**Kick-off: six-axis palletizing robot arm**

Our dealers build packing lines and want a floor-standing six-axis robot arm that stacks cartons on pallets, supplied with a vacuum gripper. They often fit their own grippers later, and they do the servicing. Plan for 1,500 a year.

**Work**
- Carry 150 kg at 3.2 m reach, measured to the wrist centre with the hand pointing down.
- Joint speeds, from the floor up: 100, 90, 90, 170, 120 and 190 °/s.
- Allowed load moments on the last three joints: 1,135, 1,135 and 570 N m.
- Serve pallets through 300° around the robot. Place the top carton of a 2 m stack up to 2.4 m from the turning axis, within 3 mm of the taught spot.
- The supplied gripper lifts one carton of up to 50 kg, with a flat top of at least 400 x 280 mm.
- Two shifts a day in dusty indoor halls.

**Fit**
- Fixed parts stand within a 1.3 m square, plugs and cables apart, on a plain concrete floor.
- Complete mass is at most 1.8 t, so a two-tonne fork truck can set it down.
- The foot must also suit the dealers' risers: eight M24 threads on an 800 mm circle, in four pairs 90° apart with 15° within each pair, and two 25 mm guide pins on the same circle, in the middle of two opposite pairs.
- Tool face to ISO 9409-1-160-11-M12.
- Our existing cabinet supplies the motor phases at 400 V, 24 V, an RS-485 link, and digital inputs and outputs. The hall supplies air at 6 bar.

**Safety and service**
- If power fails, the arm stays where it is. If power or air fails, the carton stays held.
- With the drives off, a fitter can free one joint at a time.
- After a year without supply, the robot still knows its position.

We are a robot builder with our own foundry and machine shop. We have no machine for grinding gear teeth.

---

**The shoulder decides the machine**

I start with the arm stretched out. The shoulder sits 320 mm ahead of the turning axis, the lower arm is 1,280 mm long, and the wrist centre lies 1,592.5 mm out and 200 mm above the elbow. With the lower arm at its 85° limit the reach is 320 + 1,275 + 1,605 = 3,200 mm.

There the payload alone puts 150 x 9.81 x 2.88 = 4.2 kN m on the shoulder. With my estimates of 145 kg for the lower arm, 255 kg round the elbow, 25 kg for the extender and 110 kg for the wrist, it comes to about 12 kN m. A 24 N m motor through 267:1 at 85 % gives 5.4 kN m. So I either more than double the drive or balance the arm.

A counterweight 0.6 m behind the shoulder would need 7,600 / (9.81 x 0.6) = 1.3 t, which breaks the mass limit. A gas cylinder is lighter, but dealers would have to watch its pressure. I choose four nested steel springs in a pivoting cylinder that pulls on a pin on the lower arm. Together they give 60 N/mm. With the arm upright they pull 19.5 kN straight through the shoulder axis and make no torque. At full reach they are compressed 572 mm and pull 34 kN on a 221 mm lever, or 7.6 kN m. The motor is left with about 5 kN m at worst, roughly halfway out. At full reach the outer spring sees 745 MPa before curvature is counted, so all four must be shot-peened and preset.

The elbow carries about 4.4 kN m with the forearm level. The same 5 kW motor with a 250:1 reducer gives 5.0 kN m. Axis 1 carries no gravity torque, only inertia, which I estimate at 3,800 kg m² at full stretch. Its 10 kN m peak reaches 100 °/s in about 0.7 s. These three joints get bought cycloidal reducers whose own main bearings carry the links. The one in axis 1 is hollow, for the cables.

**Iron below, aluminium at the far end**

The lower arm stands on one side of the mid-plane. A fork round both joints would be stiffer, but it would close off the motors and the cable path. A closed iron box, 317 x 189 mm at mid-height, is strong enough: 12 kN m bends it with about 18 MPa. Its sag is still to be worked out.

Base, frame, arms and balancer housing are ductile iron, sand cast round cores. At 1,500 a year the patterns are well used, and one casting combines joint seats, stops and clamp pads. Every such shape needs draft and 4 mm of stock on its main machined faces. The wrist housing and its covers are cast aluminium, because each kilogram at the wrist costs 28 N m at the shoulder. The tilting housing that carries motor 6 is iron even so, because twelve M12 screws pull in its threads with 55 kN each. Flat lids and cable brackets are laser-cut sheet.

I split the forearm into a tube and a 410 mm extender with matching flanges. Without the extender the same castings make a 2.8 m arm.

**A wrist that cables can pass**

Motors 5 and 6 could sit at the elbow and drive through nested shafts. That would take 19 kg off the wrist, or about 250 N m off the shoulder, but the shafts would fill the tube that cables and air need, and bevel gears would have to turn the corner. So both motors ride in the wrist, and the tube stays hollow.

Axes 4 and 5 each use three spur stages of about 102:1. Their 12 N m motors give 12 x 102 x 0.94 = 1,150 N m. Axis 6 has a compact reducer rated at 600 N m.

We can't grind teeth, so the gears are case-hardening steel, hobbed and then hardened, with room left for growth. The price is play. As hobbed it is at most 2.7 mrad on axis 4 and 3.3 mrad on axis 5, or 1.3 and 1.6 mm at the cups, 480 mm from the wrist centre. Hardening takes up some of it. Tapered bearings are shimmed to remove their own play. The axis 5 hub is held by twelve M12 screws: 12 x 55 kN x 0.15 x 39 mm = 3.9 kN m, against a 2.8 kN m peak.

One harness serves every motor. It lies in a half-turn spiral in the base, which winds with axis 1. It then rises through the hollow reducer, climbs inside the lower arm and enters the tube from behind. Over the 1.4 m to the wrist it twists up to 300° either way. Motor 6's cables cross axis 5 in a rolling loop.

**Holding on**

Twelve 80 mm cups seal on a 76 mm circle. At 80 kPa they hold 12 x 4,536 mm² x 0.08 = 4.35 kN, over twice what a 50 kg carton takes when axis 1 brakes hard. The ejector sits in the wrist, the last place fixed wires reach. Its suction valve is open without power, and a non-return valve keeps the vacuum if air fails. Vacuum passes through axes 5 and 6, then through the gripper's manifold, posts and plate.

Every motor has a spring-applied brake, and six buttons on the frame release them singly. At the end of axis 1's travel a 40 mm steel pin meets a lug on the base. In a crash the pin bends. It goes in from below, with too little room above the base to draw it out, so replacing it means lifting the frame off the base.

The foot bolts to a 30 mm steel plate with eight anchors. I allow 25 kN m of overturning with braking. Over the long edge that is 25 / (0.96 x 4) = 6.5 kN per anchor, and I allow 12 kN for tipping across a corner.

**Putting it together**

The frame, first reducer and base are joined on a trestle, so that the base stays open from below. Lower arm, balancer, upper arm, extender and wrist follow as units. A jack screw in the balancer's rear cover holds the rod out while its pin goes in. The harness goes in with its plugs on, and split glands close round it. The floor plate follows, and the tool disc and gripper come last, with the cups pushed on once the post nuts above them are tight. For service, an M16 screw locks the upright lower arm to the frame, and hatches open the tube.

**Against the brief**

- 150 kg at 3.2 m: not shown yet with the hand down: the shoulder needs about 5 of its 5.4 kN m on estimated link masses, which must first be checked. If the full wrist moment also points forward, the shoulder and elbow need about 6.1 and 5.5 kN m at worst. That is above their continuous ratings and stays open: both need stronger motors, and the elbow a larger reducer.
- Speeds: met on axes 1 to 3 for part of a move (4,005 rpm at most, 4,200 allowed); full rated torque ends at 2,000 rpm. To be tested on the wrist, where motor 6 must reach 3,325 rpm.
- Wrist moments: met on axis 6, with 600 N m. On axes 4 and 5 the 1,150 N m leaves only 1 % to spare and assumes 94 % efficiency, so it is to be tested. But the tool disc and reducer 6 alone take (8 x 0.18 + 9 x 0.13) x 9.81 = 26 N m of it, so I expect a narrow miss: motors 4 and 5 need more torque or ratio.
- Turning range: met, 340°.
- 2 m stack: met at 2.4 m, with room to lift the carton another 0.25 m. I expect this gripper to limit axis 5 to about 122° of its 130°. The stack needs 102° for placing and 116° with the carton lifted.
- Carton: met for weight and top size; the cups span 368 x 260 mm. Grip under sideways acceleration is to be tested: with carton and gripper at 58 kg instead of 150, axis 1 turns only 3,800 - 92 x 3.2² = 2,860 kg m² at full reach and can brake from 100 °/s in 0.5 s, which throws the carton outward at 9.7 m/s² and forward at 11.2, together 14.8 m/s², and with a friction of 0.5 it takes 50 x (9.81 + 14.8 / 0.5) = 1.97 kN to hold it. Eighteen 42 mm cups would give only 1.6 kN. The twelve large ones give 4.35 kN, 2.2 times the need, where twice is usual for vacuum grippers. They take longer to empty: they enclose 0.9 l, and at 90 l/min the ejector needs at least 0.9 / 1.5 x ln(101 / 21) = 0.9 s to reach 80 kPa. The time to grip is to be tested too.
- 3 mm placing: to be tested. Gear play is the weak spot, and no sensor sits on a joint's output. To the wrist's play of up to 2 mm, that of axes 1 to 3 must be added.
- Floor space: met, 1,167 x 1,020 mm. The connector box overhangs the plate. Anchors for 12 kN in the hall's concrete have yet to be chosen.
- Mass: met, 1,280 + 258 + 8 = 1,546 kg. Lifting points for the truck aren't in the model yet.
- Riser, tool face, cabinet and air connections: the first two are met, with eight 26 mm holes and two 25 mm pin seats on 800 mm, and eleven M12 threads on 160 mm. All lines have connections, but 15.5 A in the 16 A power socket must be checked for heat, and a stronger motor 2 would draw about 17.5 A and need a larger socket.
- Holding without power or air: provided for; brake hold and vacuum leakage are to be tested. Motor 2's brake must hold at least 6,100 / 267 = 23 N m.
- Freeing one joint: met, using the cabinet's 24 V.
- Position memory: 3.6 Ah / 0.22 mA = 16,000 hours, so a year is met on the estimated current.
- Two shifts in dust: to be tested, above all spring life, the twisting harness and the balancer's unfiltered vents. The vents need filters, and spring, gear and bearing lives a calculation. The bearings' cage clearances must also be checked against the catalogue before the patterns are cut.

design.py (build123d, millimetres) builds the pieces and their assembly, and ends with product, the parts list, where each made piece names the folder of its shop programs. Part 1 of 5:

FILE: design.py
"""Six-axis palletizing robot, 150 kg at 3.2 m, on its floor plate and with a vacuum gripper for cartons.

In each link x points forward, y to the left and z up when the lower arm stands upright and the upper arm is level.
An outline is a row of circles (u, v, radius) with a belt laid round them; a profile is a row of (radius, height).
"""
import math
from functools import cache
from typing import NamedTuple

from build123d import *


class Side(NamedTuple):
    """A flat face: its plane, and the sense of the plane's normal that points out of the metal."""
    plane: Plane
    sense: int = 1

    @property
    def out(self):
        return self.plane.z_dir * self.sense

    def up(self, height):
        return Side(self.plane.offset(height * self.sense), self.sense)

    def flipped(self):
        return Side(self.plane, -self.sense)

    def at(self, u=0, v=0, turn=0):
        across = self.plane.x_dir * cos(turn) + self.plane.y_dir * sin(turn)
        return Location(Plane(self.plane.from_local_coords((u, v, 0)), across, self.out))


class Pad(NamedTuple):
    """A milled face: all within the outline, or a band of that width along it."""
    name: str
    side: Side
    outline: list
    width: float = 0
    islands: tuple = ()  # outlines of bosses that stand above a rim


class Seat(NamedTuple):
    """Stepped bores, each step (diameter, depth); the step numbered fit is a close fit with a lead-in."""
    name: str
    side: Side
    points: list
    steps: list
    fit: int | None = 0
    above: float = 6


class Holes(NamedTuple):
    """Holes that are drilled, tapped or reamed."""
    name: str
    side: Side
    points: list
    d: float
    depth: float
    kind: str = "drill"
    through: bool = False
    fine: float = 0
    past: float = 2  # pitches that the drill goes past the tap in a blind hole


class Slot(NamedTuple):
    """A slot with round ends between two points; a fit has finished flanks."""
    name: str
    side: Side
    points: list
    width: float
    depth: float
    fit: bool = False


class Motor(NamedTuple):
    flange: float
    flange_t: float
    body: float
    notch: float
    length: float
    spigot: float
    circle: float
    screw: int
    shaft: float
    shaft_l: float
    gland: int


class Reducer(NamedTuple):
    flange: float
    flange_t: float
    grip: float
    pilot: float
    pilot_l: float
    carrier: float
    out: float
    back: float
    bore: float
    case_screw: int
    case_points: list
    out_screw: int
    out_points: list


class Stage(NamedTuple):
    module: float
    wheel: int
    pinion: int

    @property
    def centres(self):
        return self.module * (self.wheel + self.pinion) / 2


class WheelSeat(NamedTuple):
    """A wheel's seat on its shaft: diameter, interference, and a DIN 6885 key (width, height, length) with its depth in the shaft."""
    d: float
    grip: float
    key: tuple
    key_depth: float


class Countershaft(NamedTuple):
    """A pinion shaft that drives one stage, with the wheel of the stage before it; spans are (from, to) along it."""
    drives: Stage
    driven: Stage
    ends: tuple
    pinion: tuple
    hub: tuple
    rim: tuple
    seat: WheelSeat


def sin(angle):
    return math.sin(math.radians(angle))


def cos(angle):
    return math.cos(math.radians(angle))


def side(name, level):
    """The face at that level which looks along +X, -Y and so on; its u and v are the other two of x, y, z."""
    plane, normal = {"X": (Plane.YZ, 1), "Y": (Plane.XZ, -1), "Z": (Plane.XY, 1)}[name[1]]
    return Side(plane.offset(level * normal), normal if name[0] == "+" else -normal)


def polar(radius, angle, centre=(0, 0)):
    return centre[0] + radius * cos(angle), centre[1] + radius * sin(angle)


def ring(circle, count, start=0, centre=(0, 0)):
    return [polar(circle / 2, start + 360 * k / count, centre) for k in range(count)]


def grid(us, vs, centre=(0, 0)):
    return [(centre[0] + u, centre[1] + v) for u in us for v in vs]


def oblong(centre, width, height, radius, turn=0):
    a, b = width / 2 - radius, height / 2 - radius
    return [(centre[0] + u * cos(turn) - v * sin(turn), centre[1] + u * sin(turn) + v * cos(turn), radius) for u, v in ((a, -b), (a, b), (-a, b), (-a, -b))]


def grown(outline, more):
    return [(u, v, r + more) for u, v, r in outline]


def corners(points, radius=0):
    """The outline of a polygon, given anticlockwise, with rounded corners; a third number is that corner's own radius."""
    circles = []
    for before, here, after in zip(points[-1:] + points, points, points[1:] + points[:1]):
        a, b = ((Vector(*p[:2]) - Vector(*here[:2])).normalized() for p in (before, after))
        r = here[2] if len(here) > 2 else radius
        centre = Vector(*here[:2]) + (a + b) * (r / abs(a.cross(b).Z)) if r else Vector(*here[:2])
        circles.append((centre.X, centre.Y, math.copysign(r, b.cross(a).Z)))
    return circles


def sector(inner, outer, start, end, centre=(0, 0)):
    """The outline of a lug between two radii and two angles."""
    return corners([polar(inner, start, centre), polar(outer, start, centre), polar(outer, end, centre), polar(inner, end, centre)], 7)


def meeting(a, to_a, b, to_b):
    """The point at those distances from a and b, left of the line from a to b."""
    span = math.dist(a, b)
    return polar(to_a, math.degrees(math.atan2(b[1] - a[1], b[0] - a[0]) + math.acos((to_a**2 + span**2 - to_b**2) / (2 * to_a * span))), a)


def arcs(outline, inset=0):
    """For each circle of an outline: its centre, its radius, and the angle where the belt meets it and how far it wraps."""
    if len(outline) == 1:
        return [(outline[0][:2], outline[0][2] - inset, 0, 360)]
    normals = [math.degrees(math.atan2(b[1] - a[1], b[0] - a[0]) - math.acos((a[2] - b[2]) / math.dist(a[:2], b[:2]))) for a, b in zip(outline, outline[1:] + outline[:1])]
    return [(c[:2], c[2] - inset, meets, (leaves - meets) % 360 - 360 * (c[2] < 0)) for c, meets, leaves in zip(outline, normals[-1:] + normals, normals)]


def belt(outline, inset=0):
    if len(outline) == 1:
        return Wire.make_circle(outline[0][2] - inset, Plane((*outline[0][:2], 0)))
    runs = [[polar(r, start + wrap * f, centre) for f in (0, 0.5, 1)] for centre, r, start, wrap in arcs(outline, inset)]
    edges = []
    for run, following in zip(runs, runs[1:] + runs[:1]):
        if math.dist(run[0], run[2]) > 1e-6:
            edges.append(Edge.make_three_point_arc(*run))
        edges.append(Edge.make_line(run[2], following[0]))
    return Wire(edges)


def along_rim(outline, inset, count, shift=0.0):
    """Points at even steps along an outline, counted from the middle of its first arc."""
    path, (_, radius, _, wrap) = belt(outline, inset), arcs(outline, inset)[0]
    first = math.radians(wrap) * radius / 2 / path.length
    return [tuple(path.position_at((first + (k + shift) / count) % 1))[:2] for k in range(count)]


# ---- Axes
SHOULDER = (320, 780)
LOWER_ARM, ELBOW_RISE, FOREARM, HAND = 1280, 200, 1592.5, 200
ELBOW, TUBE_AXIS, CENTRE = (0, LOWER_ARM), (0, ELBOW_RISE), (0, 0)
POSE = (-10, -45, 43, 0, -92, 3)  # axis 4 counts from the middle of its travel, where the harness is laid untwisted
RANGES = ((-170, 170), (-65, 85), (-180, 70), (-300, 300), (-130, 130), (-360, 360))
SPEEDS = (100, 90, 90, 170, 120, 190)
PAYLOAD = 150

# ---- Shop standards
DRAFT, STOCK, LEAD_IN, PLAY, TIGHT = 1.5, 4, 0.8, 0.06, 0.04
GEAR_PILOT_PLAY = 0.03  # the ground pilots that centre the large wheels
SNUG, SHRUNK = 0.02, 0.07  # interference: small bearings; large bearings and cups in aluminium, which are joined warm
BUSH_GRIP, BUSH_PLAY = 0.08, 0.12  # pressing a bush in closes its bore by 0.07
SHIM = 0.5  # DIN 988; its thickness is chosen in steps of 0.05 to preload each pair of tapered bearings
PITCH = {3: 0.5, 4: 0.7, 5: 0.8, 6: 1, 8: 1.25, 10: 1.5, 12: 1.75, 16: 2, 24: 3}
CLEAR = {3: 3.4, 4: 4.5, 5: 5.5, 6: 6.6, 8: 9, 10: 11, 12: 13.5, 16: 17.5, 24: 26}
HEAD = {3: (5.5, 2.5), 4: (7, 3), 5: (8.5, 4), 6: (10, 5), 8: (13, 6), 10: (16, 8), 12: (18, 10), 16: (24, 14)}  # ISO 4762: across, key
FINE, TOOLING_HOLE = 1.5, 9  # tooling holes hold the castings down on the table
DOWEL, DOWEL_L, HEAVY_DOWEL, CLINCH_HOLE = 8, 20, (16, 32), 8.7
DOWEL_SLOT, CLOCKING_HOLE = 2, 8.1  # a gear cover's second dowel sits in a slot, and a dowel beside a spigot in a wider hole
EDGE_BREAK, SHEET_CHAMFER = 0.3, 0.5  # where a machined face runs out into the cast skin, and round sheets that are too large to tumble
GASKET_T, CASE_GASKET_T, SQUEEZE = 1, 0.5, 0.2
GASKET_GAP, CASE_GAP = GASKET_T * (1 - SQUEEZE), CASE_GASKET_T * (1 - SQUEEZE)
FOAM_T, FOAM_GAP = 3, 2  # closed-cell foam under the sheet covers
SYNC_PIN, SMALL_SYNC_PIN = 8, 6  # gauge pins in the calibration seats set each axis to its zero
THRUST_BOSS, THRUST_RISE, THRUST_STOCK = 58, 3, 3  # bosses that are faced from behind, through their own bore
# Every screw, stud and taper plug goes in with locking compound, which also seals its thread
FLAT = side("+Z", 0)

# ---- Motors and reducers
ARM_MOTOR = Motor(174, 20, 164, 38, 290, 114.3, 200, 12, 32, 45, 25)
ROLL_MOTOR = Motor(110, 12, 106, 25, 235, 95, 130, 8, 22, 34, 25)
TILT_MOTOR = ROLL_MOTOR._replace(length=215)
DISC_MOTOR = TILT_MOTOR._replace(length=185, gland=0)
LID_T, BOX_DEPTH, BOX_WALL, SOCKET_PITCH = 3, 34, 8, 22
REDUCER_1 = Reducer(464, 48, 35, 385, 60, 350, 58, 66, 100, 12, ring(426, 24, 7.5), 16, ring(300, 16))
REDUCER_2 = Reducer(370, 30, 30, 310, 55, 270, 55, 95, 42, 12, ring(344, 24, 7.5), 16, ring(230, 18, 5))
REDUCER_3 = Reducer(320, 25, 25, 262, 42, 226, 54, 49, 42, 12, ring(294, 20, 9), 16, ring(184, 16, 11.25))
REDUCER_6 = Reducer(174, 18, 18, 134, 36, 110, 40, 43, 24, 8, ring(156, 12, 15), 10, ring(74, 8, 22.5))
RATIO_1, RATIO_2, RATIO_3, RATIO_6 = 200, 267, 250, 105
INPUT_GEAR, INPUT_GEAR_SPAN, DISC_PINION = 40, (12, 74), 16
CORD, THIN_CORD = 2.5, 2  # O-rings
THIN_GROOVE = THIN_CORD * (1 - SQUEEZE)

# ---- Floor plate and base
PLATE, PLATE_T, PLATE_SKIM, PLATE_CHAMFER = oblong(CENTRE, 1080, 1020, 12), 30, 1, 1
ANCHORS = grid((-480, -160, 160, 480), (-450, 450))  # eight M24, which an overturning moment of 25 kN m pulls with 12 kN at most
SKIRT, FOOT_TOP, DRUM_R, BASE_FRONT = 10, 48, 360, 377
FRAME_FOOT = side("-Z", 256)
BASE_TOP, PILOT_DEPTH, BASE_CEILING = side("+Z", 204), 6, side("-Z", 166)
DRUM = [(0, SKIRT), (DRUM_R, SKIRT), (356, 130, 14), (325, 135, 12), (258, 196, 12), (192, 199), (188, 204 + STOCK), (0, 204 + STOCK)]
DRUM_ROOM = [(0, 0), (348, 0), (344, 118, 10), (318, 123, 15), (252, 183, 10), (182, 166 - STOCK, 20), (62, 166 - STOCK, 5), (58, 215), (0, 215)]  # the crown thickens toward the hub
FOOT = corners([(180, 180), (312, 150), (BASE_FRONT, 215), (BASE_FRONT, DRUM_R, 45), (205, DRUM_R), (152, 307)], 16)
SOLE = corners([(325, 190), (365, 230), (345, 335), (225, 350), (195, 320)], 22)
FOOT_BOLTS = [polar(400, 45 + 90 * k + a) for k in range(4) for a in (-7.5, 7.5)]
JACK_HOLES, FOOT_HOLES = ring(890, 4, 45), ring(960, 4, 45)
GUIDE_ANGLE, GUIDE_PIN, GUIDE_SLOT = -45, 25, 4
GUIDES = ring(800, 2, GUIDE_ANGLE)  # 25 H8, the rear one a slot
RIBS, RIB_FOOT, RIB_CROWN = 24, (126, oblong((296, 0), 100, 38, 9)), (190, oblong((281, 0), 70, 24, 8))
RIB_GAPS = (0, 1, RIBS // 2, RIBS - 1)
RIB_PLACES = [Rot(0, 0, 360 * k / RIBS) for k in range(RIBS) if k not in RIB_GAPS]
RIB_ROOM = ((112, oblong((290, 0), 96, 22, 6)), (178, oblong((275, 0), 68, 9, 3)))  # the ribs are cored out from below
DRAIN_ANGLE, DRAIN_R, DRAIN_Z, OIL_WAY_R, OIL_WAY, OIL_WAY_RING = 11.25, 294, 177, 162, 8, 10  # axis 1 drains through its reducer's carrier and the front of the base
BASE_DRAIN = Side(Plane((*polar(DRAIN_R, DRAIN_ANGLE), DRAIN_Z), z_dir=(*polar(1, DRAIN_ANGLE), 0)))
GUSSET, GUSSET_OFF = ((40, oblong((358, 0), 68, 20, 6)), (127, oblong((333, 0), 22, 14, 6))), 96
BOX_BACK, BOX_TOP, BOX_FLOOR = side("-X", -592), side("+Z", 205), 22
BOX = corners([(-590, -318), (-400, -318), (-356, -270), (-356, 270), (-400, 318), (-590, 318)], 30)
BOX_LID, BOX_LID_T = [(-619, -307, 8), *grown(BOX, -3)[1:-1], (-619, 307, 8)], 3  # it overhangs the plugs
BOX_SCREWS = grid((-574, -372), (-240, -80, 80, 240))
PANEL_AT, PANEL_T = (0, 105), 4
PANEL, PANEL_WINDOW, PANEL_SCREWS = oblong(PANEL_AT, 300, 140, 10), oblong(PANEL_AT, 250, 92, 12), grid((-138, 0, 138), (-58, 58), PANEL_AT)
POWER_AT, SIGNAL_AT, AIR_AT, EARTH_AT = (0, 95), (90, 95), (-90, 95), (-500, -110)
POWER_SCREWS, POWER_CUTOUT = grid((-51.5, 51.5), (-16, 16)), (86, 35)  # heavy-duty housing, size 16 B
# The stop pin meets the lug 73 below its socket. In a crash at full speed it bends there at 95 to 125 kN and takes up 5 kJ in 40 degrees; the lug stays under 220 MPa.
STOP_R, STOP_PIN, STOP_PIN_SPAN = 275, 40, (212, 400)
STOP_SOCKET, STOP_BOSS, STOP_SCREW_Z = 330, 36, 350
STOP_LUG, STOP_LUG_SPAN = oblong((-290, 0), 84, 52, 10), (125, 262)
STOP_BUTTRESS = ((122, oblong((-290, 0), 96, 132, 14)), (204, oblong((-288, 0), 92, 76, 14)))  # the pin passes over it
BASE_SYNC, BASE_SYNC_AT = side("+Z", 196), (STOP_R, -(STOP_PIN + SYNC_PIN) / 2)  # at zero the stop pin touches the gauge pin

# ---- Frame
DECK, DECK_PADS, DECK_SEAL_SEAT = 394, side("+Z", 400), side("-Z", 366)
BOWL = [(0, 256 - STOCK), (232, 256 - STOCK), (232, 296, 25), (284, 358, 25), (286, DECK, 10), (0, DECK)]
BOWL_ROOM = [(0, 240), (188, 240), (188, 292, 4), (211, 294, 8), (270, 364, 10), (270, 380, 6), (76, 380), (72, 366), (53, 366), (53, 410), (0, 410)]
DECK_HOLES = [polar(262, a) for a in (-80, -25, 158)]
MOTOR_1_R, MOTOR_1_ANGLE = 170, 114
MOTOR_1_AT = polar(MOTOR_1_R, MOTOR_1_ANGLE)
RING_R, RING_LEFT, RECESS_R = 200, 140, 176
SHOULDER_SEAT, MOTOR_2_SEAT = side("-Y", -45), side("+Y", 95)
TOWER = [(118, 385, 30), (280, 372, 30), (*SHOULDER, RING_R)]
TOWER_SLOPE = corners([(RING_LEFT, 1100), (RING_LEFT, 700, 120), (246, 470, 40), (215, 330), (400, 330), (400, 1100)])
TOWER_ROOM = corners([(112, 412), (305, 412), (385, 572), (122, 585)], 25)
TOWER_NICHE = corners([(118, 560), (240, 560), (128, 700)], 16)
RING_ROOM = [(0, 10), (152, 10), (151, -36, 4), (182, -40, 10), (181, -108, 12), (0, -108)]
TOWER_POCKET = corners([(345, 450), (462, 648), (335, 648)], 14)
WEB = ((385, [(108, 205, 9), (12, 272, 9)]), (790, [(140, 116, 9), (129, 128, 9)]))
BOARD_BOX = corners([(100, 380), (258, 380), (340, 470), (332, 648), (100, 648)], 32)
BOARD_SEAT, BOARD_FLOOR, BOARD_RIM, BOARD_COVER_T = side("+Y", 262), 84, 7, 5
BOARD_COVER_SCREWS = along_rim(BOARD_BOX, 16, 8)
BOARD_ENTRY, BOARD_WALL = (205, 470), side("-Y", 68)
SHOULDER_LUGS = ((-44, -31), (163, 176))
LUG_RIBS = [corners([(368, 488), (510, 612), (450, 660)], 5), corners([(66, 815), (114, 620), (140, 815)], 5)]
LOCK_LUG, SHOULDER_SYNC = (58, 86), (222, 81)
# Service lock: with the lower arm upright, an M16 x 120 screw goes through the lug and its boss to the floor of a hole in the arm's stop block
LOCK, LOCK_BOSS, LOCK_FACE, LOCK_HOLE = (222, 72), 19, side("-Y", -55), (17, 30)
LOCK_AT = polar(*LOCK, SHOULDER)
WEB_BOSSES = [(82, 500, 228), (58, 418, 258)]
DECK_PLUG_SEAT, DECK_PLUGS = side("+Z", DECK - 1.5), [polar(150, 265), polar(150, 285)]
SHOULDER_PLUG_SEAT, SHOULDER_PLUGS = side("+Y", 90.5), [polar(128, 90, SHOULDER), polar(128, -20, SHOULDER)]
SHOULDER_DRAIN, SHOULDER_DRAIN_AT = side("+Y", 95), polar(170, -75, SHOULDER)
BALANCER_Y, PIVOT, PIVOT_SPAN = -168, (-349, 638), 408
BRACKET_SEAT, BRACKET_T = side("-Y", BALANCER_Y - PIVOT_SPAN / 2), 35
PIVOT_EAR = side("+Y", BALANCER_Y + PIVOT_SPAN / 2 + BRACKET_T)
LEFT_EAR = [(*PIVOT, 58), (-275, 400, 42), (-205, 400, 35)]
POST = corners([(-310, 400), (-170, 400), (-268, 580), (-378, 580)], 20)
SADDLE = ((243, [(-235, 298), (-150, 298), (-150, 392), (-318, 392)]), (24, [(-240, 298), (-70, 298), (-50, 392), (-318, 392)]),
          (-116, [(-265, 330), (-125, 330), (-95, 402), (-320, 402)]), (-200, [(-300, 385), (-165, 385), (-160, 450), (-338, 450)]))
BRACKET = [(*PIVOT, 60), (-305, 475, 20), (-225, 475, 20)]
BRACKET_SCREWS, BRACKET_DOWELS = [(-338, 558), (-288, 558), (-308, 497), (-258, 497)], [(-325, 527), (-270, 527)]

# ---- Boards
BOARD_T, BOARD_HOLE, SPACER_L = 1.6, 3.2, 12
BRAKE_BOARD, BRAKE_BOARD_AT = (60, 160), (168, 508)
MEASURING_BOARD, MEASURING_BOARD_AT = (90, 124), (250, 548)
BRAKE_HOLES, MEASURING_HOLES = grid((-25, 25), (-75, 0, 75)), grid((-40, 40), (-57, 57))
BUTTONS = grid((0,), range(-50, 51, 20))
BUTTON_SLOT, GUARD = [(168, 456, 8), (168, 560, 8)], [(168, 442, 16), (168, 574, 16)]
GUARD_SCREWS, GUARD_T = grid((0,), (-72, 72), BRAKE_BOARD_AT), 3
BATTERY, BATTERY_AT, STRAP_T, PAD_T, PAD_GAP = (54, 18, 18), (232, 452), 0.8, 3, 2
STRAP_SCREWS = grid((0,), (-20, 20), BATTERY_AT)
CONTROL_VOLTS, BRAKE_AMPS, PLUG_AXES = 24, (0.9, 0.9, 0.9, 0.6, 0.6, 0.6), ((1, 2, 3), (4, 5, 6))
BRAKE_SUPPLY, BUS_NETS, BATTERY_NETS = ["LIFT", "+24V", "PTC0", "0V", "0V", "PTC6"], ["+24V_BUS", "GND", "BUS_A", "BUS_B"], ["BATTERY", "GND"]
GRIPPER_NETS = ["+24V_TOOL", "0V_TOOL", "SUCTION_OFF", "BLOW_OFF", "GRIPPED"]


def brake_nets(axis):
    return [f"BRAKE{axis}", "0V", f"PTC{axis - 1}", f"PTC{axis}"]


def resolver_nets(axis):
    """Three twisted pairs, and the drain wire of their screen."""
    return [f"{pair}_{pole}" for pair in ("EXC", f"SIN{axis}", f"COS{axis}") for pole in "PN"] + ["GND"]


# ---- Lower arm. Rows: z, lean, rear x, front x, inner face y, its edge radius, y where the bevels start, outer face y, and its rear and front x
ARM_PARTING, ARM_WALL = -236, 9
ARM_ROWS = [(0, 15, -185, 185, -104, 8, -246, -268, -170, 170),
            (130, 12, -150, 222, -112, 14, -262, -292, -90, 186),
            (260, 6, -110, 235, -134, 24, -276, -320, -22, 181),
            (420, 0, -104, 221, -149, 28, -287, -339, 10, 167),
            (650, 0, -115, 202, -168, 28, -302, -357, 0, 148),
            (880, 0, -126, 184, -191, 26, -319, -376, -12, 131),
            (1040, 0, -135, 172, -215, 15, -324, -376, -48, 124),
            (1160, -2, -145, 163, -224, 8, -315, -354, -92, 130),
            (LOWER_ARM, -4, -155, 155, -226, 7, -300, -322, -140, 140)]
LOWER_HUB, LOWER_HUB_FLOOR, LOWER_HUB_R = side("+Y", -94), side("-Y", -128), 157
UPPER_HUB, UPPER_HUB_FLOOR, UPPER_HUB_R = side("+Y", -216), side("-Y", -250), 126
CRANK, EAR_GAP, EAR_T = (-223, -47), 58, 24
EYE_GAP = EAR_GAP - 2 * THRUST_RISE
EYE_FACES = [side(name, BALANCER_Y).up(-EYE_GAP / 2) for name in ("+Y", "-Y")]
EAR = [(*CRANK, 45), (-135, -95, 12), (-162, 45, 12)]
EAR_FACE = side("-Y", BALANCER_Y - EAR_GAP / 2 - EAR_T)
SHOULDER_BLOCK = (CENTRE, 212, 268, 60, 92, -142, -60)  # about, radii, angles, y of root and crown
ELBOW_BLOCK = (ELBOW, 178, 234, 255, 277, -230, -178)
ELBOW_SYNC = (198, 266)
ARM_BOSSES = [(96, 640, -167), (-46, 645, -168), (35, 457, -152), (-33, 517, -157)]
ARM_OUTER_BOSSES = [(-10, 1022, -377), (90, 1022, -377), (115, 760, -365), (40, 555, -349), (42, 281, -323), (129, 251, -320)]
ARM_BOSS = [(0, -16), (27, -16), (26, -4), (16, 3, 8), (13.5, 10, 3), (0, 10)]
ARM_PAD = (199, 680)
DAMPER, SMALL_DAMPER = (40, 20, 10), (24, 15, 6)  # across, high, stud; the controller stops short of them

# ---- Balancer: x runs from its pivot toward the lower arm
BARREL_BACK, BARREL_NOSE, BARREL_BORE, SPRING_SEAT = -140, 392, 332, 325
BARREL = [(0, BARREL_BACK - STOCK), (193, BARREL_BACK - STOCK), (193, -118, 4), (175, -114, 6), (175, 342, 20), (95, 348, 6), (88, 370, 6), (50, 373, 5), (46, BARREL_NOSE + STOCK), (0, BARREL_NOSE + STOCK)]
# Four nested springs, wound right and left in turn, give 60 N/mm: 19.5 kN with the lower arm upright, and 34 kN or 7.6 kN m at full reach, at 745 MPa.
# Their ends are ground, which leaves the gaps of EN 13906 between the coils at full stroke.
# The bore is 18 wider than the outer spring: 6 for its swell, 4 for its tolerance, 3 for its play on the seat, 2 for the core, and 3 to spare.
SPRINGS, SPRING_FREE, SEAT_STEP = ((314, 24, 5.5), (256, 20, 7), (206, 16, 8.5), (164, 13, 11)), 780, 4  # across, wire, active coils
SPRING_STEPS = [(across / 2 - wire - 1.5 - rise, SEAT_STEP * (k + rise)) for k, (across, wire, _) in enumerate(SPRINGS[:-1]) for rise in (0, 1)]
BARREL_ROOM = [(0, -150), (BARREL_BORE / 2 - STOCK, -150), (BARREL_BORE / 2 - STOCK, -124), (BARREL_BORE / 2, -116), (BARREL_BORE / 2, SPRING_SEAT, 3), *((r, SPRING_SEAT + z, 1) for r, z in SPRING_STEPS), (48, SPRING_SEAT + 3 * SEAT_STEP, 4), (46, 313), (29, 313), (29, 400), (0, 400)]
BARREL_SCREWS, VENTS, NOSE_VENTS = ring(360, 12, 15), ring(140, 2), ring(122, 6)
BALANCER_COVER_T, TRUNNION_FACE = 16, 200
JACK_THREAD, JACK_BOSS = 24, 42  # a jack screw in the cover bears on the rod and unloads the crank pin
ROD, ROD_BUSH, EYE_R, EYE_W, EYE_NECK, EYE_THREAD, NUT_THREAD = 56, 66, 52, 40, 58, 36, 24
ROD_L, PISTON_D, PISTON_T, PISTON_HUB, PISTON_RIM, PISTON_PARTING = 499, 322, 24, 28, 12, -2
PIN, PIN_FLANGE, PIN_FLANGE_T, PIN_SCREWS = 40, 76, 6, ring(60, 3)
PIVOT_BUSH, PIVOT_BUSH_L, BUSH_FLANGE_T = 48, 24, 3.8
ROD_SEAT_L, ROD_BUSH_L, WIPER = 75, 66, (ROD, ROD_BUSH, 7)
NOSE_GREASE, NOSE_GREASE_X = side("+Z", 92), 358
EYE_BEARING = (40, 80, 28)

# ---- Arm housing and the gearing of axis 4
ELBOW_SEAT, MOTOR_3_SEAT, ELBOW_RING_R, ELBOW_RING_LEFT = side("-Y", -168), side("+Y", -85), 172, -70
NOSE_X, CASE_X, CASE_FLOOR_X, CASE_FRONT_X, COVER_X = 240, -210, -152, -122, -290
MOTOR_4_SEAT, MOTOR_4_AT = side("+X", -120), (255, 148)
HOUSING_BARREL = [(0, -140), (128, -140), (128, 160, 10), (135, 170, 6), (135, 214, 5), (126, 220), (124, NOSE_X + STOCK), (0, NOSE_X + STOCK)]
HOUSING_BORE = [(0, -160), (86, -160), (86, -124), (80, -124), (80, 110), (100, 140), (100, 190), (106, 190), (106, 250), (0, 250)]
GEAR_CASE = [(*TUBE_AXIS, 178), (277, 132, 68), (277, 232, 68)]
CASE_RIM = 22
CASE_SCREWS, CASE_DOWELS = along_rim(GEAR_CASE, 10, 14), along_rim(GEAR_CASE, 12, 2, 1 / 14)
ELBOW_LUGS, ELBOW_RIB = ((-6, 6), (56, 68)), corners([(150, 10), (234, 10), (112, 122)], 5)
ELBOW_PLUG_SEAT, ELBOW_PLUGS = side("+Y", ELBOW_RING_LEFT - 1.5), [polar(116, -90), polar(116, 0)]
# The wheels slip on at 170 C, below their tempering heat, over shafts out of liquid nitrogen. The fits carry the torque and the keys back them up:
# at the top of an H6 bore the slow seats hold 910 and 1300 N m, against peaks of 550 on axis 4 and 810 on axis 5.
SLOW_SEAT, FAST_SEAT = WheelSeat(40, 0.07, (12, 8, 20), 5), WheelSeat(25, 0.05, (8, 7, 16), 4)
TILT_SLOW_SEAT = SLOW_SEAT._replace(d=52, grip=0.09)
ROLL_STAGES = (Stage(3, 92, 18), Stage(2, 84, 18), Stage(1.5, 73, 17))  # at peak torque 530 MPa in the roots and 1390 MPa on the flanks
ROLL_SLOW_AT = polar(ROLL_STAGES[0].centres, -12, TUBE_AXIS)
ROLL_FAST_AT = meeting(ROLL_SLOW_AT, ROLL_STAGES[1].centres, MOTOR_4_AT, ROLL_STAGES[2].centres)
ROLL_SLOW = Countershaft(*ROLL_STAGES[:2], (-284, -137), (-199, -155), (-266, -240), (-264, -242), SLOW_SEAT)
ROLL_FAST = Countershaft(*ROLL_STAGES[1:], (-284, -137), (-266, -240), (-174, -156), (-172, -158), FAST_SEAT)
# Backlash of a mesh as hobbed, by module; each gear gives half. Growth of 0.1 % in the quench takes up to 0.12 and still leaves the least of ISO/TR 10064-2, 0.09 to 0.17.
# Axis 4 then has 6 minutes of play and axis 5 has 8. The flanks stay as hardened, where a gear maker would grind them
BACKLASH = {1.5: 0.16, 2: 0.22, 3: 0.28, 4: 0.3}
CAP_D, CAP_T, CAP_SPIGOT, CAP_RING, CAP_CIRCLE = 70, 5, 3.5, 44, 58
CAGE_ROOM, CONE_SHOULDER = (37, 3), 25.2  # behind a countershaft's cup: across, deep; and behind its cone
SHAFT_BEARING, FRONT_BEARING, REAR_BEARING = (20, 42, 15), (160, 220, 38), (130, 180, 32)
FRONT_CAGE_ROOM, REAR_CAGE_ROOM = (206, 7), (168, 6)  # behind the cups, to the abutment sizes of bearings 32932 and 32926
DECK_SEAL, FRONT_SEAL, REAR_SEAL = (110, 130, 12), (190, 220, 12), (70, 90, 10)
PINION_SHANK, PINION_GRIP, PINION_SPAN, PINION_THREAD = 14, 0.03, (36, 54), (8, -4)  # the shank is s5 in the motor shaft's H6 bore
ROLL_WHEEL_SPAN, ROLL_WHEEL_WEB, ROLL_WHEEL_SCREWS, ROLL_PILOT, ROLL_RING = (-197, -157), 18, ring(106, 12), 84, 86
COVER_PLUG_SEAT, COVER_PLUGS = side("-X", COVER_X + 1.5), [(0, 310), (0, 90)]

# ---- Arm tube and extender
TUBE_SHOULDER, TUBE_END, EXTENDER_L = 224, 642.5, 410
FLANGE_D, FLANGE_T, FLANGE_ROOT, SPIGOT, SPIGOT_L = 232, 20, 93, 170, 5
FLANGE_SCREWS = [polar(103, half + 35 + 22 * k) for half in (0, 180) for k in range(6)]
FLANGE_DOWEL = [(103, 0)]
COLLAR_TAPS, COLLAR_TAP_X = ring(FLANGE_D, 4, 45), 36
HATCH = corners([(296, 0, 20), (338, -42, 30), (492, -42, 32), (492, 42, 32), (338, 42, 30)])
HATCH_Y, HATCH_T, HATCH_SCREWS, HATCH_WINDOW = 96, 2, [(316, 0), (480, 0)], oblong((400, 0), 136, 58, 24)
TUBE_SYNC_X = 288  # at zero the gauge pin in the tube touches the one in the arm housing

# ---- Wrist: the gear cheek is on +y
WRIST_BACK, FORK, CHEEK, CHEEK_FLOOR = TUBE_END + EXTENDER_L - FOREARM, 90, 128, 100
GEAR_CHEEK, WRIST_WAIST, CABLE_CHEEK = (145, 140, -385, 88), (148, 146, -395, 122), (110, 109, -385, 100)  # radii at the nose and the hip; x and radius of the tail
GEAR_CROWN, CABLE_CROWN, HIP_X = (78, 74, -375, 58), (76, 75, -375, 68), -130
COVER_DOME, COVER_EDGE, COVER_ROOM, COVER_H = ((-STOCK, 0), (37, 0.04), (48, 1)), 20, 33, 48  # height, share of the way in to the crown
WRIST_RIM, WRIST_BULKHEAD, BULKHEAD_T = 19, WRIST_BACK + 11, 11
WRIST_GLAND = side("+X", WRIST_BULKHEAD + BULKHEAD_T)
FORK_SLOT = ((0, -232), (160, -290))
TILT_STAGES = (Stage(4, 59, 17), Stage(2, 108, 21), Stage(1.5, 97, 17))  # at peak torque 600 MPa in the roots and 1580 MPa on the flanks, at rated 240 and 1010
TILT_SLOW_AT, TILT_FAST_AT, MOTOR_5_AT = ((-sum(s.centres for s in TILT_STAGES[:k]), 0) for k in (1, 2, 3))
TILT_SLOW = Countershaft(*TILT_STAGES[:2], (85, 177), (103, 137), (138, 160), (139, 159), TILT_SLOW_SEAT)
TILT_FAST = Countershaft(*TILT_STAGES[1:], (85, 177), (138, 160), (102, 120), (104, 118), FAST_SEAT)
MOTOR_5_SEAT = side("-Y", 66)
TILT_BEARING, TILT_SEAL, TILT_BOSS, TILT_BOSS_R = (100, 140, 25), (100, 120, 8), 127, 81
TILT_CAGE_ROOM = (131, 5)  # between each cup and its seal, to the abutment sizes of bearing 32920
TILT_CUP = FORK + TILT_SEAL[2] + TILT_CAGE_ROOM[1]
TILT_CONE, TILT_SCREW_SEAT = TILT_CUP + TILT_BEARING[2], 124
GREASE_SEAL, GREASE_BOSS = (120, 140, 8), 137  # the bearing on the cable side is packed with grease for life, between this seal and its tilt seal
TILT_WHEEL_SPAN, TRUNNION_ROOT, TRUNNION_BORE = (104, 136), 81, 64
HUB_D, HUB_WEB, RIM_SEAT, RIM_SCREWS = 204, (129, 137), 117, ring(184, 16)
# Twelve M12 of class 12.9, at 55 kN each and a friction of 0.15, hold the hub with 3860 N m against a peak of 2800; the dowels only clock it
HUB_ROOT, HUB_SPIGOT, HUB_SPIGOT_L, HUB_BORE, HUB_SCREWS, HUB_DOWELS = 86, 56, 6, 24, ring(78, 12, 15), ring(40, 2)
TRUNNION_SCREWS, TRUNNION_RING, TRUNNION_BOSS, TRUNNION_BOSS_R = ring(82, 8, 22.5), 95, 88, 57
RED_CAP, RED_CAP_T, WRIST_PLUGS = 135, 10, ((-48, 102, 166), (-215, -40, 175))
ROOT_PLUGS, COVER_TAPS = grid((-45, 45), (0,)), grid((-98,), (-42, 42))
TILT_SYNC_AT, DISC_SYNC_R = (121, 0), 93
TILT_HALF, TILT_NOSE, MOTOR_6_SEAT, MOTOR_6_AT, TILT_WALL = 86, side("+X", 128), side("-X", 35), (0, 32), 67
TILT_DAMPER_AT, TILT_DAMPER_Z = (93, 72), 65
# Motor 6 has three push-pull sockets in its side, which are plugged through the hollow trunnion: place, and the plug's diameter and depth
DISC_SOCKETS = {"power 6": (polar(21, 90), 18, 9), "resolver 6": (polar(24, 38), 12, 10), "brake 6": (polar(24, 142), 12, 10)}
DISC_SOCKET_FACE, GROMMET_WALL, SWIVEL_L = 57, 1.5, 24
# Its cables are tied twice to the trunnion's face, which winds them off a rolling loop under the cable cover
TIE_MOUNT, TIE_FOOT_T, LOOP_Y = (16, 11, 7.5), 2, -150
TIE_POINTS, TIE_TURNS = [polar(48, 233), polar(50, 327)], (129, 225)
AIR_PORT, AIR_CROSS_X, AIR_TUBE, AIR_TUBE_SPAN, AIR_BORE = CENTRE, 57, 10, (51, 177), 6  # the gripper's vacuum goes through the wrist
AIR_SEAL, DISC_RING, AIR_TUBE_GRIP = (10, 26, 7), 34, 0.03  # the tool disc backs the seal against the vacuum
OIL_SEAL, OIL_SEAL_Z, WEEP_Z = (10, 24, 7), 28, 32  # the room between the two seals is vented, so that the vacuum draws no oil
EJECTOR, EJECTOR_SEAT, EJECTOR_SCREWS = (80, 50, 30), Side(Plane(side("-Y", -CHEEK_FLOOR - 13).at(-245, -52))), [(-29, 15), (5, -15)]
EJECTOR_PORTS, EXHAUST_AT = {"control": 17, "air out": 2, "vacuum": -15}, (28, 2)

# ---- Tool disc to ISO 9409-1-160-11-M12, and gripper; z runs up from the tool face
DISC_D, DISC_T, DISC_RECESS, DISC_RECESS_DEPTH, DISC_PIN, DISC_THREAD_L = 200, 38, 100, 8, 12, 18
DISC_POINTS = ring(160, 12)
ADAPTER_D, ADAPTER_T, ADAPTER_GRIP = 190, 32, 19
ADAPTER_SCREWS = [DISC_POINTS[k] for k in (2, 3, 4, 8, 9, 10)]
MANIFOLD, MANIFOLD_SCREWS = (280, 110, 22), grid((-78, 78), (-33, 33))
PORTS = range(-117, 118, 26)
POSTS, POST_D, POST_L = grid((-117, -39, 39, 117), (-38, 38)), 18, 104
CUP_PLATE, CUP_PLATE_T, CHANNEL_LID_T, CHANNEL, CHANNEL_DEPTH = oblong(CENTRE, 366, 244, 12), 8, 3, 12, 3
CUP_XS, CUP_YS = range(-144, 145, 96), (-90, 0, 90)
CUPS = grid(CUP_XS, CUP_YS)
STEM_L, STEM_THREAD, STUD_L, SHORT_STUD_L, FITTING_L = 50, 10, 20, 14, 20  # the stems are rigid, and the bellows take up the height
CUP_D, CUP_H = 80, 40  # twelve cups hold 4.35 kN at 80 kPa; a carton of 50 kg takes 1.97 kN when axis 1 brakes hard
CARTON = (520, 290, 215)

# ---- Harness clamps to DIN 3015, and their brackets
BIG_CLAMP, SMALL_CLAMP, CLAMP_W = (30, 59, 42, 40), (20, 50, 36, 33), 30  # groups 4 and 3: bore, length, height, screw pitch
ENTRY_HOLE, ENTRY_T, ENTRY_PITCH = 46, 16, 76  # split glands on holes that the finished plugs pass
BRACKET_SHEET, BRACKET_W, STAND_H, STAND_FOOT, STAND_TOP = 3, 64, 66, 34, 44
STAND_SCREWS = grid((-47,), (-20, 20))
ANGLE_FOOT, ANGLE_TOP, ANGLE_CLAMP = 62, 46, 29
ANGLE_SCREWS = grid((-20, 20), (ELBOW_RISE - 68,))
BASE_CLAMP = Side(Plane((-412, 0, 42)))
BASE_WALL, BASE_ENTRY = side("-X", -372), (0, BASE_CLAMP.plane.origin.Z + BIG_CLAMP[2] / 2)
FRAME_STAND = Side(Plane((STAND_H + BIG_CLAMP[2] / 2 - 5, 0, 455), (0, 0, -1), (-1, 0, 0)))
DECK_CLAMP = Side(Plane((*polar(250, -55), 412), (cos(-55), sin(-55), 0), (0, 0, 1)))
HUB_STAND = Side(Plane(LOWER_HUB_FLOOR.up(STOCK).at(*polar(60, 75), 75)))
ELBOW_CLAMP = Side(Plane(UPPER_HUB_FLOOR.up(32).at(0, LOWER_ARM - 40, 90)))
NOSE_CLAMP = Side(Plane((193, *polar(140, 210, TUBE_AXIS)), (0, *polar(1, 300)), (0, *polar(1, 210))))
CASE_CLAMP = Side(Plane((-176, 130, 14), (-1, 0, 0), (0, 0, -1)))
CHEEK_CLAMP = Side(Plane(side("-Y", -CHEEK_FLOOR - 13).at(-268, 52)))


# ---- Features
def prism(face, outline, height, inset=0, mode=Mode.ADD):
    extrude(face.plane * Face(belt(outline, inset)), amount=height, dir=face.out, mode=mode)


def edges_on(body, face):
    return [e for e in body.edges() if abs(face.plane.to_local_coords(e @ 0.5).Z) < 1e-3]


def lofted(sections, edge=0, ruled=True, mode=Mode.ADD):
    """A loft through (face, outline, inset); edge rounds the rim of the last one."""
    with BuildPart(mode=Mode.PRIVATE) as body:
        loft([face.plane * Face(belt(*outline)) for face, *outline in sections], ruled=ruled)
        if edge:
            fillet(edges_on(body, sections[-1][0]), edge)
    add(body.part, mode=mode)


def slab(face, outline, height, edge=0, inset=0, draft=DRAFT, mode=Mode.ADD):
    """A cast boss or pocket that rises from a face with draft."""
    lofted([(face, outline, inset), (face.up(height), outline, inset + height * sin(draft) / cos(draft))], edge, mode=mode)


def spun(profile, places=(Location(),), mode=Mode.ADD):
    """A profile revolved about the z axis of each place."""
    if sum(a[0] * b[1] - a[1] * b[0] for a, b in zip(profile, profile[1:] + profile[:1])) < 0:
        profile = profile[::-1]
    with BuildPart(mode=Mode.PRIVATE) as body:
        revolve(Plane.XZ * Face(belt(corners(profile))), Axis.Z)
    add([place * body.part.solid() for place in places], mode=mode)


def tube(bore, across, start, end):
    return [(bore / 2, start), (across / 2, start), (across / 2, end), (bore / 2, end)]


def hexagon(face, across, height, mode=Mode.ADD):
    prism(face, corners(ring(across / cos(30), 6)), height, mode=mode)


def blend(part, radius):
    """Rounds the corner that the last feature made with the body."""
    fillet(part.edges(Select.NEW), radius)


def machine(*cuts):
    """Cuts faces, slots, seats and holes into the part that is being built."""
    for cut in cuts:
        if isinstance(cut, Pad):
            swept = Face(belt(cut.outline, -1), [belt(island) for island in cut.islands])
            extrude(cut.side.plane * swept, amount=STOCK + 1, dir=cut.side.out, mode=Mode.SUBTRACT)
            continue
        if isinstance(cut, Slot):
            prism(cut.side.flipped(), [(*p, cut.width / 2) for p in cut.points], cut.depth, mode=Mode.SUBTRACT)
            continue
        if isinstance(cut, Seat):
            profile, top = [(0, cut.above)], cut.above
            for k, (d, depth) in enumerate(cut.steps):
                mouth = min(top, 0)
                lead = [(d / 2 + LEAD_IN, top)] * (top > 0) + [(d / 2 + LEAD_IN, mouth), (d / 2, mouth - LEAD_IN)]
                profile += (lead if k == cut.fit else [(d / 2, top)]) + [(d / 2, -depth)]
                top = -depth
        else:
            profile, top = [(0, 1), (cut.d / 2, 1), (cut.d / 2, -cut.depth - cut.through)], -cut.depth - cut.through
            if cut.kind == "tap" and not cut.through:
                pitch = cut.fine or PITCH[cut.d]
                top -= cut.past * pitch
                profile += [((cut.d - pitch) / 2, -cut.depth), ((cut.d - pitch) / 2, top)]
        spun(profile + [(0, top)], [cut.side.at(*p) for p in cut.points], Mode.SUBTRACT)


def drill_point(place, d):
    """The cone that a twist drill leaves under a hole's floor."""
    spun([(0, 1), (d / 2, 1), (d / 2, 0), (0, -0.3 * d)], [place], Mode.SUBTRACT)


def pierce(points, d, thickness, face=FLAT):
    machine(Holes("holes", face.up(thickness), points, d, thickness, through=True))


def motor_cuts(motor, face, centre, wall, turn=0):
    """What a motor needs: its face, the seat of its spigot with a way for the pinion, and four blind threads."""
    return [Pad("motor face", face, oblong(centre, motor.flange + 2, motor.flange + 2, 12, turn)),
            Seat("motor spigot", face, [centre], [(motor.spigot, 5), (motor.shaft * 1.375, wall + STOCK + 1)]),
            Holes("motor screws", face, ring(motor.circle, 4, 45 + turn, centre), motor.screw, motor.screw + 7, "tap")]


def clamp_points(clamp):
    return grid((0,), (-clamp[3] / 2, clamp[3] / 2))


def clamp_pad(face, clamp, height):
    slab(face.up(-height), oblong(CENTRE, CLAMP_W + 8, clamp[1] + 8, 8), height, 2)


def clamp_holes(face, clamp):
    return Holes("clamp screws", face, clamp_points(clamp), 6, 11, "tap")


def entry_points(centre):
    return ring(ENTRY_PITCH, 2, 0, centre)


def oil_holes(face, points, wall):
    return Holes("oil plugs", face, points, 12, wall, "tap", True, FINE)


def plug_cuts(face, points, wall, above=3):
    """The spot faces and threads of plugs that seal with a ring."""
    return [Seat("plug seats", face, points, [(20, 0)], None, above), oil_holes(face, points, wall)]


def sync_hole(face, point, depth, d=SYNC_PIN, through=False):
    return Holes("calibration seat", face, [point], d, depth, "ream", through)


def thrust_boss(face, centre):
    slab(face.up(-THRUST_RISE - 1), [(*centre, THRUST_BOSS / 2)], THRUST_RISE + 1 + THRUST_STOCK)


def thrust_face(face, centre):
    return Seat("thrust face", face, [centre], [(THRUST_BOSS + 4, 0)], None, THRUST_STOCK + 1)


def dowel_holes(face, points, d=DOWEL, length=DOWEL_L):
    return Holes("dowels", face, points, d, length / 2 + 2, "ream")


def hole_and_slot(face, points):
    """The first dowel places a cover, and the second only keeps it from turning: its slot points at the first."""
    (u, v), far = points
    angle, hole = math.degrees(math.atan2(far[1] - v, far[0] - u)), dowel_holes(face, points[:1])
    return [hole, Slot("dowel slot", face, ring(DOWEL_SLOT, 2, angle, far), DOWEL, hole.depth, True)]


def make_gasket(thickness, outline, holes, windows=()):
    with BuildPart() as gasket:
        prism(FLAT, outline, thickness)
        for window in windows:
            prism(FLAT, window, thickness, mode=Mode.SUBTRACT)
        for points, d in holes:
            pierce(points, d, thickness)
    return gasket.part


# ---- Floor plate and base
def quartered(outline):
    """An outline and its mirror images in the other three quadrants."""
    return [[(u * a, v * b, r) for u, v, r in outline][::a * b] for a in (1, -1) for b in (1, -1)]


PLATE_TOP = FLAT.up(PLATE_SKIM)
PLATE_CUTS = [*[Pad("seat of a sole", FLAT, grown(sole, 4)) for sole in quartered(SOLE)],
              Holes("foot bolts", FLAT, FOOT_BOLTS, 24, PLATE_T - PLATE_SKIM, "tap", True),
              Holes("anchors", PLATE_TOP, ANCHORS, CLEAR[24], PLATE_T, through=True),
              Seat("guide pin seats", FLAT, GUIDES, [(GUIDE_PIN, 12)]),
              Holes("guide pin screws", FLAT.up(-12), GUIDES, 5, PLATE_T - PLATE_SKIM - 12, "tap", True)]


def make_floor_plate():
    with BuildPart() as plate:
        prism(PLATE_TOP.flipped(), PLATE, PLATE_T)
        chamfer(edges_on(plate, PLATE_TOP), PLATE_CHAMFER)
        machine(*PLATE_CUTS)
    return plate.part


def chamfered(bore, across, start, end, edge=LEAD_IN):
    r = across / 2
    return [(bore / 2, start), (r - edge, start), (r, start + edge), (r, end - edge), (r - edge, end), (bore / 2, end)]


GUIDE_PIN_PROFILE = chamfered(CLEAR[5], GUIDE_PIN - PLAY, -12, 18, 2)


def make_guide_pin():
    with BuildPart() as pin:
        spun(GUIDE_PIN_PROFILE)
    return pin.part


@cache
def base_casting():
    skirt = side("+Z", SKIRT)
    with BuildPart() as rib:
        lofted([(side("+Z", z), outline) for z, outline in (RIB_FOOT, RIB_CROWN)], 5)
    with BuildPart() as rib_room:
        lofted([(side("+Z", z), outline) for z, outline in RIB_ROOM], 2.5)
    with BuildPart() as gusset:
        lofted([(side("+Z", z), outline) for z, outline in GUSSET])
    with BuildPart() as base:
        spun(DRUM)
        for foot, sole in zip(quartered(FOOT), quartered(SOLE)):
            slab(skirt, foot, FOOT_TOP + 2 - SKIRT, 6)
            slab(skirt.flipped(), sole, SKIRT + STOCK, draft=5)
        add([place * rib.part for place in RIB_PLACES])
        add([Rot(0, 0, 45 + 90 * k) * Pos(0, off) * gusset.part for k in range(4) for off in (-GUSSET_OFF, GUSSET_OFF)])
        lofted([(side("+Z", z), outline) for z, outline in STOP_BUTTRESS])
        slab(side("+Z", STOP_LUG_SPAN[0]), STOP_LUG, STOP_LUG_SPAN[1] - STOP_LUG_SPAN[0], 5)
        blend(base, 4)
        slab(skirt, BOX, BOX_TOP.plane.origin.Z + STOCK - SKIRT)
        slab(skirt, oblong((-335, 0), 90, 330, 15), 112, 6)
        prism(BOX_BACK.flipped(), PANEL, 20, inset=-2)
        slab(BASE_SYNC.up(-36), [(*BASE_SYNC_AT, 12)], 36, 2)
        spun(DRUM_ROOM, mode=Mode.SUBTRACT)
        add([place * rib_room.part for place in RIB_PLACES], mode=Mode.SUBTRACT)
        slab(BASE_CEILING.up(STOCK).flipped(), oblong(polar(DRAIN_R - 66, DRAIN_ANGLE), 133, 26, 4, DRAIN_ANGLE), 29, 3)  # rib round the drain, flush with the hub
        slab(side("+Z", BOX_FLOOR), BOX, 160, 8, inset=11, mode=Mode.SUBTRACT)
        prism(BOX_TOP.up(-30), BOX, 40, inset=26, mode=Mode.SUBTRACT)
        prism(BOX_BACK.flipped(), PANEL_WINDOW, 30, mode=Mode.SUBTRACT)
        prism(BASE_WALL.flipped(), oblong(BASE_ENTRY, ENTRY_PITCH + 24, ENTRY_HOLE + 20, 20), 10)
        prism(BASE_WALL.flipped(), [(*BASE_ENTRY, ENTRY_HOLE / 2)], 40, mode=Mode.SUBTRACT)  # the harness's way into the drum
        clamp_pad(BASE_CLAMP, BIG_CLAMP, 22)
        slab(side("+Z", BOX_FLOOR - 2), [(*EARTH_AT, 14)], 22, 2)
    return base.part

BASE_CUTS = [*[Pad("sole", FLAT.flipped(), sole) for sole in quartered(SOLE)],
             Seat("screw seats", BASE_CEILING, REDUCER_1.out_points, [(28, 0)], None),
             Seat("guide hole", FLAT.flipped(), GUIDES[:1], [(GUIDE_PIN, 26)]),
             Seat("reducer seat", BASE_TOP, [CENTRE], [(386, 0), (REDUCER_1.carrier, PILOT_DEPTH)], 1),
             Seat("washer seats", side("+Z", FOOT_TOP), FOOT_BOLTS, [(48, 0)], None),
             Pad("box rim", BOX_TOP, BOX, 28),
             Holes("foot holes", side("+Z", FOOT_TOP + 2), FOOT_HOLES, 11, FOOT_TOP + 2 + STOCK, through=True),
             Holes("foot bolts", side("+Z", FOOT_TOP), FOOT_BOLTS, CLEAR[24], FOOT_TOP, through=True),
             Holes("jacking screws", side("+Z", FOOT_TOP + 2), JACK_HOLES, 16, FOOT_TOP + 2, "tap", True),
             Holes("reducer screws", BASE_CEILING, REDUCER_1.out_points, CLEAR[16], 32, through=True),
             Holes("lid screws", BOX_TOP, BOX_SCREWS, 6, 12, "tap"),
             Holes("panel screws", BOX_BACK, PANEL_SCREWS, 6, 20, "tap", True),
             Holes("earth screw", side("+Z", BOX_FLOOR + 20), [EARTH_AT], 6, 13, "tap"),
             Holes("gland screws", BASE_WALL, entry_points(BASE_ENTRY), 6, 11, "tap"),
             Holes("drain", BASE_DRAIN, [CENTRE], 12 - FINE, DRAIN_R - OIL_WAY_R + OIL_WAY),
             Holes("drain plug", BASE_DRAIN, [CENTRE], 12, 13, "tap", fine=FINE),
             Holes("oil way", BASE_TOP.up(-PILOT_DEPTH), [polar(OIL_WAY_R, DRAIN_ANGLE)], OIL_WAY, 22),
             sync_hole(BASE_SYNC, BASE_SYNC_AT, 16),
             clamp_holes(BASE_CLAMP, BIG_CLAMP)]
GUIDE_SLOT_OUTLINE = [(*polar(way * GUIDE_SLOT / 2, GUIDE_ANGLE, GUIDES[1]), GUIDE_PIN / 2) for way in (-1, 1)]


def make_base():
    with BuildPart() as base:
        add(base_casting())
        machine(*BASE_CUTS)
        prism(FLAT, GUIDE_SLOT_OUTLINE, 26, mode=Mode.SUBTRACT)
    return base.part


def make_base_lid():
    with BuildPart() as lid:
        prism(FLAT, BOX_LID, BOX_LID_T)
        chamfer(edges_on(lid, FLAT) + edges_on(lid, FLAT.up(BOX_LID_T)), SHEET_CHAMFER)
        pierce(BOX_SCREWS, CLEAR[6], BOX_LID_T)
    return lid.part


BASE_GASKET = (FOAM_T, grown(BOX, -6), [(BOX_SCREWS, CLEAR[6])], [grown(BOX, -26)])
PANEL_GASKET = (FOAM_T, PANEL, [(PANEL_SCREWS, CLEAR[6])], [PANEL_WINDOW])


def make_base_gasket():
    return make_gasket(*BASE_GASKET)


def make_panel_gasket():
    return make_gasket(*PANEL_GASKET)


PANEL_CUTS = [Holes("signal socket", FLAT.up(PANEL_T), [SIGNAL_AT], 20.5, PANEL_T, through=True),
              Holes("air inlet", FLAT.up(PANEL_T), [AIR_AT], 12.5, PANEL_T, through=True),
              Holes("power socket", FLAT.up(PANEL_T), [(u + POWER_AT[0], v + POWER_AT[1]) for u, v in POWER_SCREWS], 4, PANEL_T, "tap", True)]


def make_connector_plate():
    with BuildPart() as plate:
        prism(FLAT, PANEL, PANEL_T)
        prism(FLAT, oblong(POWER_AT, *POWER_CUTOUT, 3), PANEL_T, mode=Mode.SUBTRACT)
        pierce(PANEL_SCREWS, CLEAR[6], PANEL_T)
        machine(*PANEL_CUTS)
    return plate.part


GUARD_R, GUARD_RING, GUARD_RING_Z = (REDUCER_1.bore + BUSH_GRIP) / 2, (96.8, 3.2), 196  # groove and wire of a DIN 7993 ring
GUARD_GROOVE = [(r, GUARD_RING_Z + way * 1.7) for way in (-1, 1) for r in (GUARD_R, GUARD_RING[0] / 2)[::-way]]
GUARD_PROFILE = [(44, 194), (48, 184), (49.2, 184), (GUARD_R, 187), *GUARD_GROOVE, (GUARD_R, 404), (60, 404), (60, 412), (58, 414), (52, 414), (46, 409), (44, 400)]


def make_cable_guard():
    with BuildPart() as guard:
        spun(GUARD_PROFILE)
    return guard.part


# ---- Frame
@cache
def frame_casting():
    left, right = side("+Y", 0), side("-Y", 0)
    with BuildPart() as tower:
        slab(left, TOWER, 260)
        prism(side("+X", 0), TOWER_SLOPE, 600, mode=Mode.SUBTRACT)
        fillet([e for e in tower.edges() if min((e @ 0).Y, (e @ 1).Y) > RING_LEFT - 1 and not (e.geom_type == GeomType.LINE and abs((e % 0).X) > 0.999)], 10)
        slab(right, TOWER, 45 + STOCK)
        slab(side("-Y", 260), [(*SHOULDER, RECESS_R + 3)], 168, 12, mode=Mode.SUBTRACT)
        slab(side("-Y", 260), TOWER_POCKET, 165, 6, mode=Mode.SUBTRACT)
        slab(side("+Y", 80), corners([(300, 646), (462, 646), (472, 662), (300, 662)], 5), 58, 2)
    with BuildPart() as frame:
        spun(BOWL, [Rot(0, 0, 20)])
        add(tower.part)
        slab(left.up(20), BOARD_BOX, BOARD_SEAT.plane.origin.Y + STOCK - 20)
        lofted([(side("+Z", z), outline) for z, outline in WEB])
        lofted([(side("-Y", BALANCER_Y + y), corners(points, 18)) for y, points in SADDLE], ruled=False)
        for x, z, y in WEB_BOSSES:
            slab(side("+Y", y - 24), [(x, z, 12)], 24, 2)
        slab(PIVOT_EAR.up(THRUST_RISE - BRACKET_T), LEFT_EAR, BRACKET_T - THRUST_RISE + STOCK, 8)
        thrust_boss(PIVOT_EAR.flipped().up(BRACKET_T), PIVOT)
        slab(BRACKET_SEAT.up(-28), POST, 28 + STOCK)
        for start, end in SHOULDER_LUGS:
            slab(right, sector(191, 258, start, end, SHOULDER), 92, 4)
            slab(left, sector(191, 258, start, end, SHOULDER), 12, 4)
        for face, height in ((right, 40), (left, 14)):
            slab(face, sector(190, 242, *LOCK_LUG, SHOULDER), height, 4)
            for rib in LUG_RIBS:
                slab(face, rib, height - 8, 3)
        for face, height in ((right, -LOCK_FACE.plane.origin.Y), (left, 16)):
            slab(face, [(*LOCK_AT, LOCK_BOSS)], height, 1.5)
        spun([(0, STOP_SOCKET), (STOP_BOSS - 1, STOP_SOCKET, 4), (STOP_BOSS + 3, 385), (0, 385)], [Pos(STOP_R, 0)])
        slab(side("+Z", 340), oblong(MOTOR_1_AT, 150, 150, 8, MOTOR_1_ANGLE), 30, draft=-23)
        prism(side("+Z", 370), oblong(MOTOR_1_AT, ARM_MOTOR.flange + 2, ARM_MOTOR.flange + 2, 12, MOTOR_1_ANGLE), 30 + STOCK)
        prism(MOTOR_2_SEAT.up(-5), oblong(SHOULDER, ARM_MOTOR.flange + 2, ARM_MOTOR.flange + 2, 12), 5 + STOCK)
        slab(side("+Z", DECK - 2), [(0, 0, 76)], 8, 3)
        clamp_pad(DECK_CLAMP, BIG_CLAMP, 22)
        prism(FRAME_STAND.flipped(), oblong((-47, 0), 36, 70, 6), 24)
        with BuildPart(mode=Mode.SUBTRACT):
            spun(BOWL_ROOM)
            for point in ring(ARM_MOTOR.circle, 4, 45 + MOTOR_1_ANGLE, MOTOR_1_AT):
                slab(side("-Z", 382), [(*point, 16)], 14, 4, mode=Mode.SUBTRACT)
            spun(tube(0, 30, 300, 390), [Pos(*p) for p in DECK_HOLES], Mode.SUBTRACT)
            spun(tube(0, 2 * STOP_BOSS, 300, 390), [Pos(STOP_R, 0)], Mode.SUBTRACT)
        slab(side("+Y", -52), TOWER_ROOM, 52 + BOARD_WALL.plane.origin.Y, 10, mode=Mode.SUBTRACT)
        slab(side("-Y", 270), corners([(126, 406), (247, 406), (314, 480), (307, 622), (126, 622)], 16), 270 - BOARD_FLOOR, 8, draft=1, mode=Mode.SUBTRACT)
        slab(BOARD_WALL.up(1).flipped(), [(*BOARD_ENTRY, ENTRY_HOLE / 2)], 18, draft=-DRAFT, mode=Mode.SUBTRACT)
        slab(side("+Y", -52), TOWER_NICHE, 106, 8, mode=Mode.SUBTRACT)
        spun(RING_ROOM, [SHOULDER_SEAT.at(*SHOULDER)], Mode.SUBTRACT)
    return frame.part


def reducer_cuts(reducer, face, centre, across):
    """The faced flange, pilot bore and threads that take a reducer's case."""
    points = [tuple(face.plane.to_local_coords((face.at(*centre) * Pos(*p)).position))[:2] for p in reducer.case_points]
    return [Seat("reducer seat", face, [centre], [(across, 0), (reducer.pilot, reducer.pilot_l + 2)], 1),
            Holes("reducer screws", face, points, reducer.case_screw, 2 * reducer.case_screw - 1, "tap")]


def pin_cuts(face, centre, depth):
    """The faced bore and the threads of a flanged pin."""
    return [Seat("pin bore", face, [centre], [(PIN_FLANGE + 4, 0), (PIN, depth)], 1),
            Holes("pin screws", face, [(centre[0] + u, centre[1] + v) for u, v in PIN_SCREWS], 6, 12, "tap")]


LOCK_WAY = Holes("way for the lock screw", side("+Y", 16), [LOCK_AT], CLEAR[16], 39)
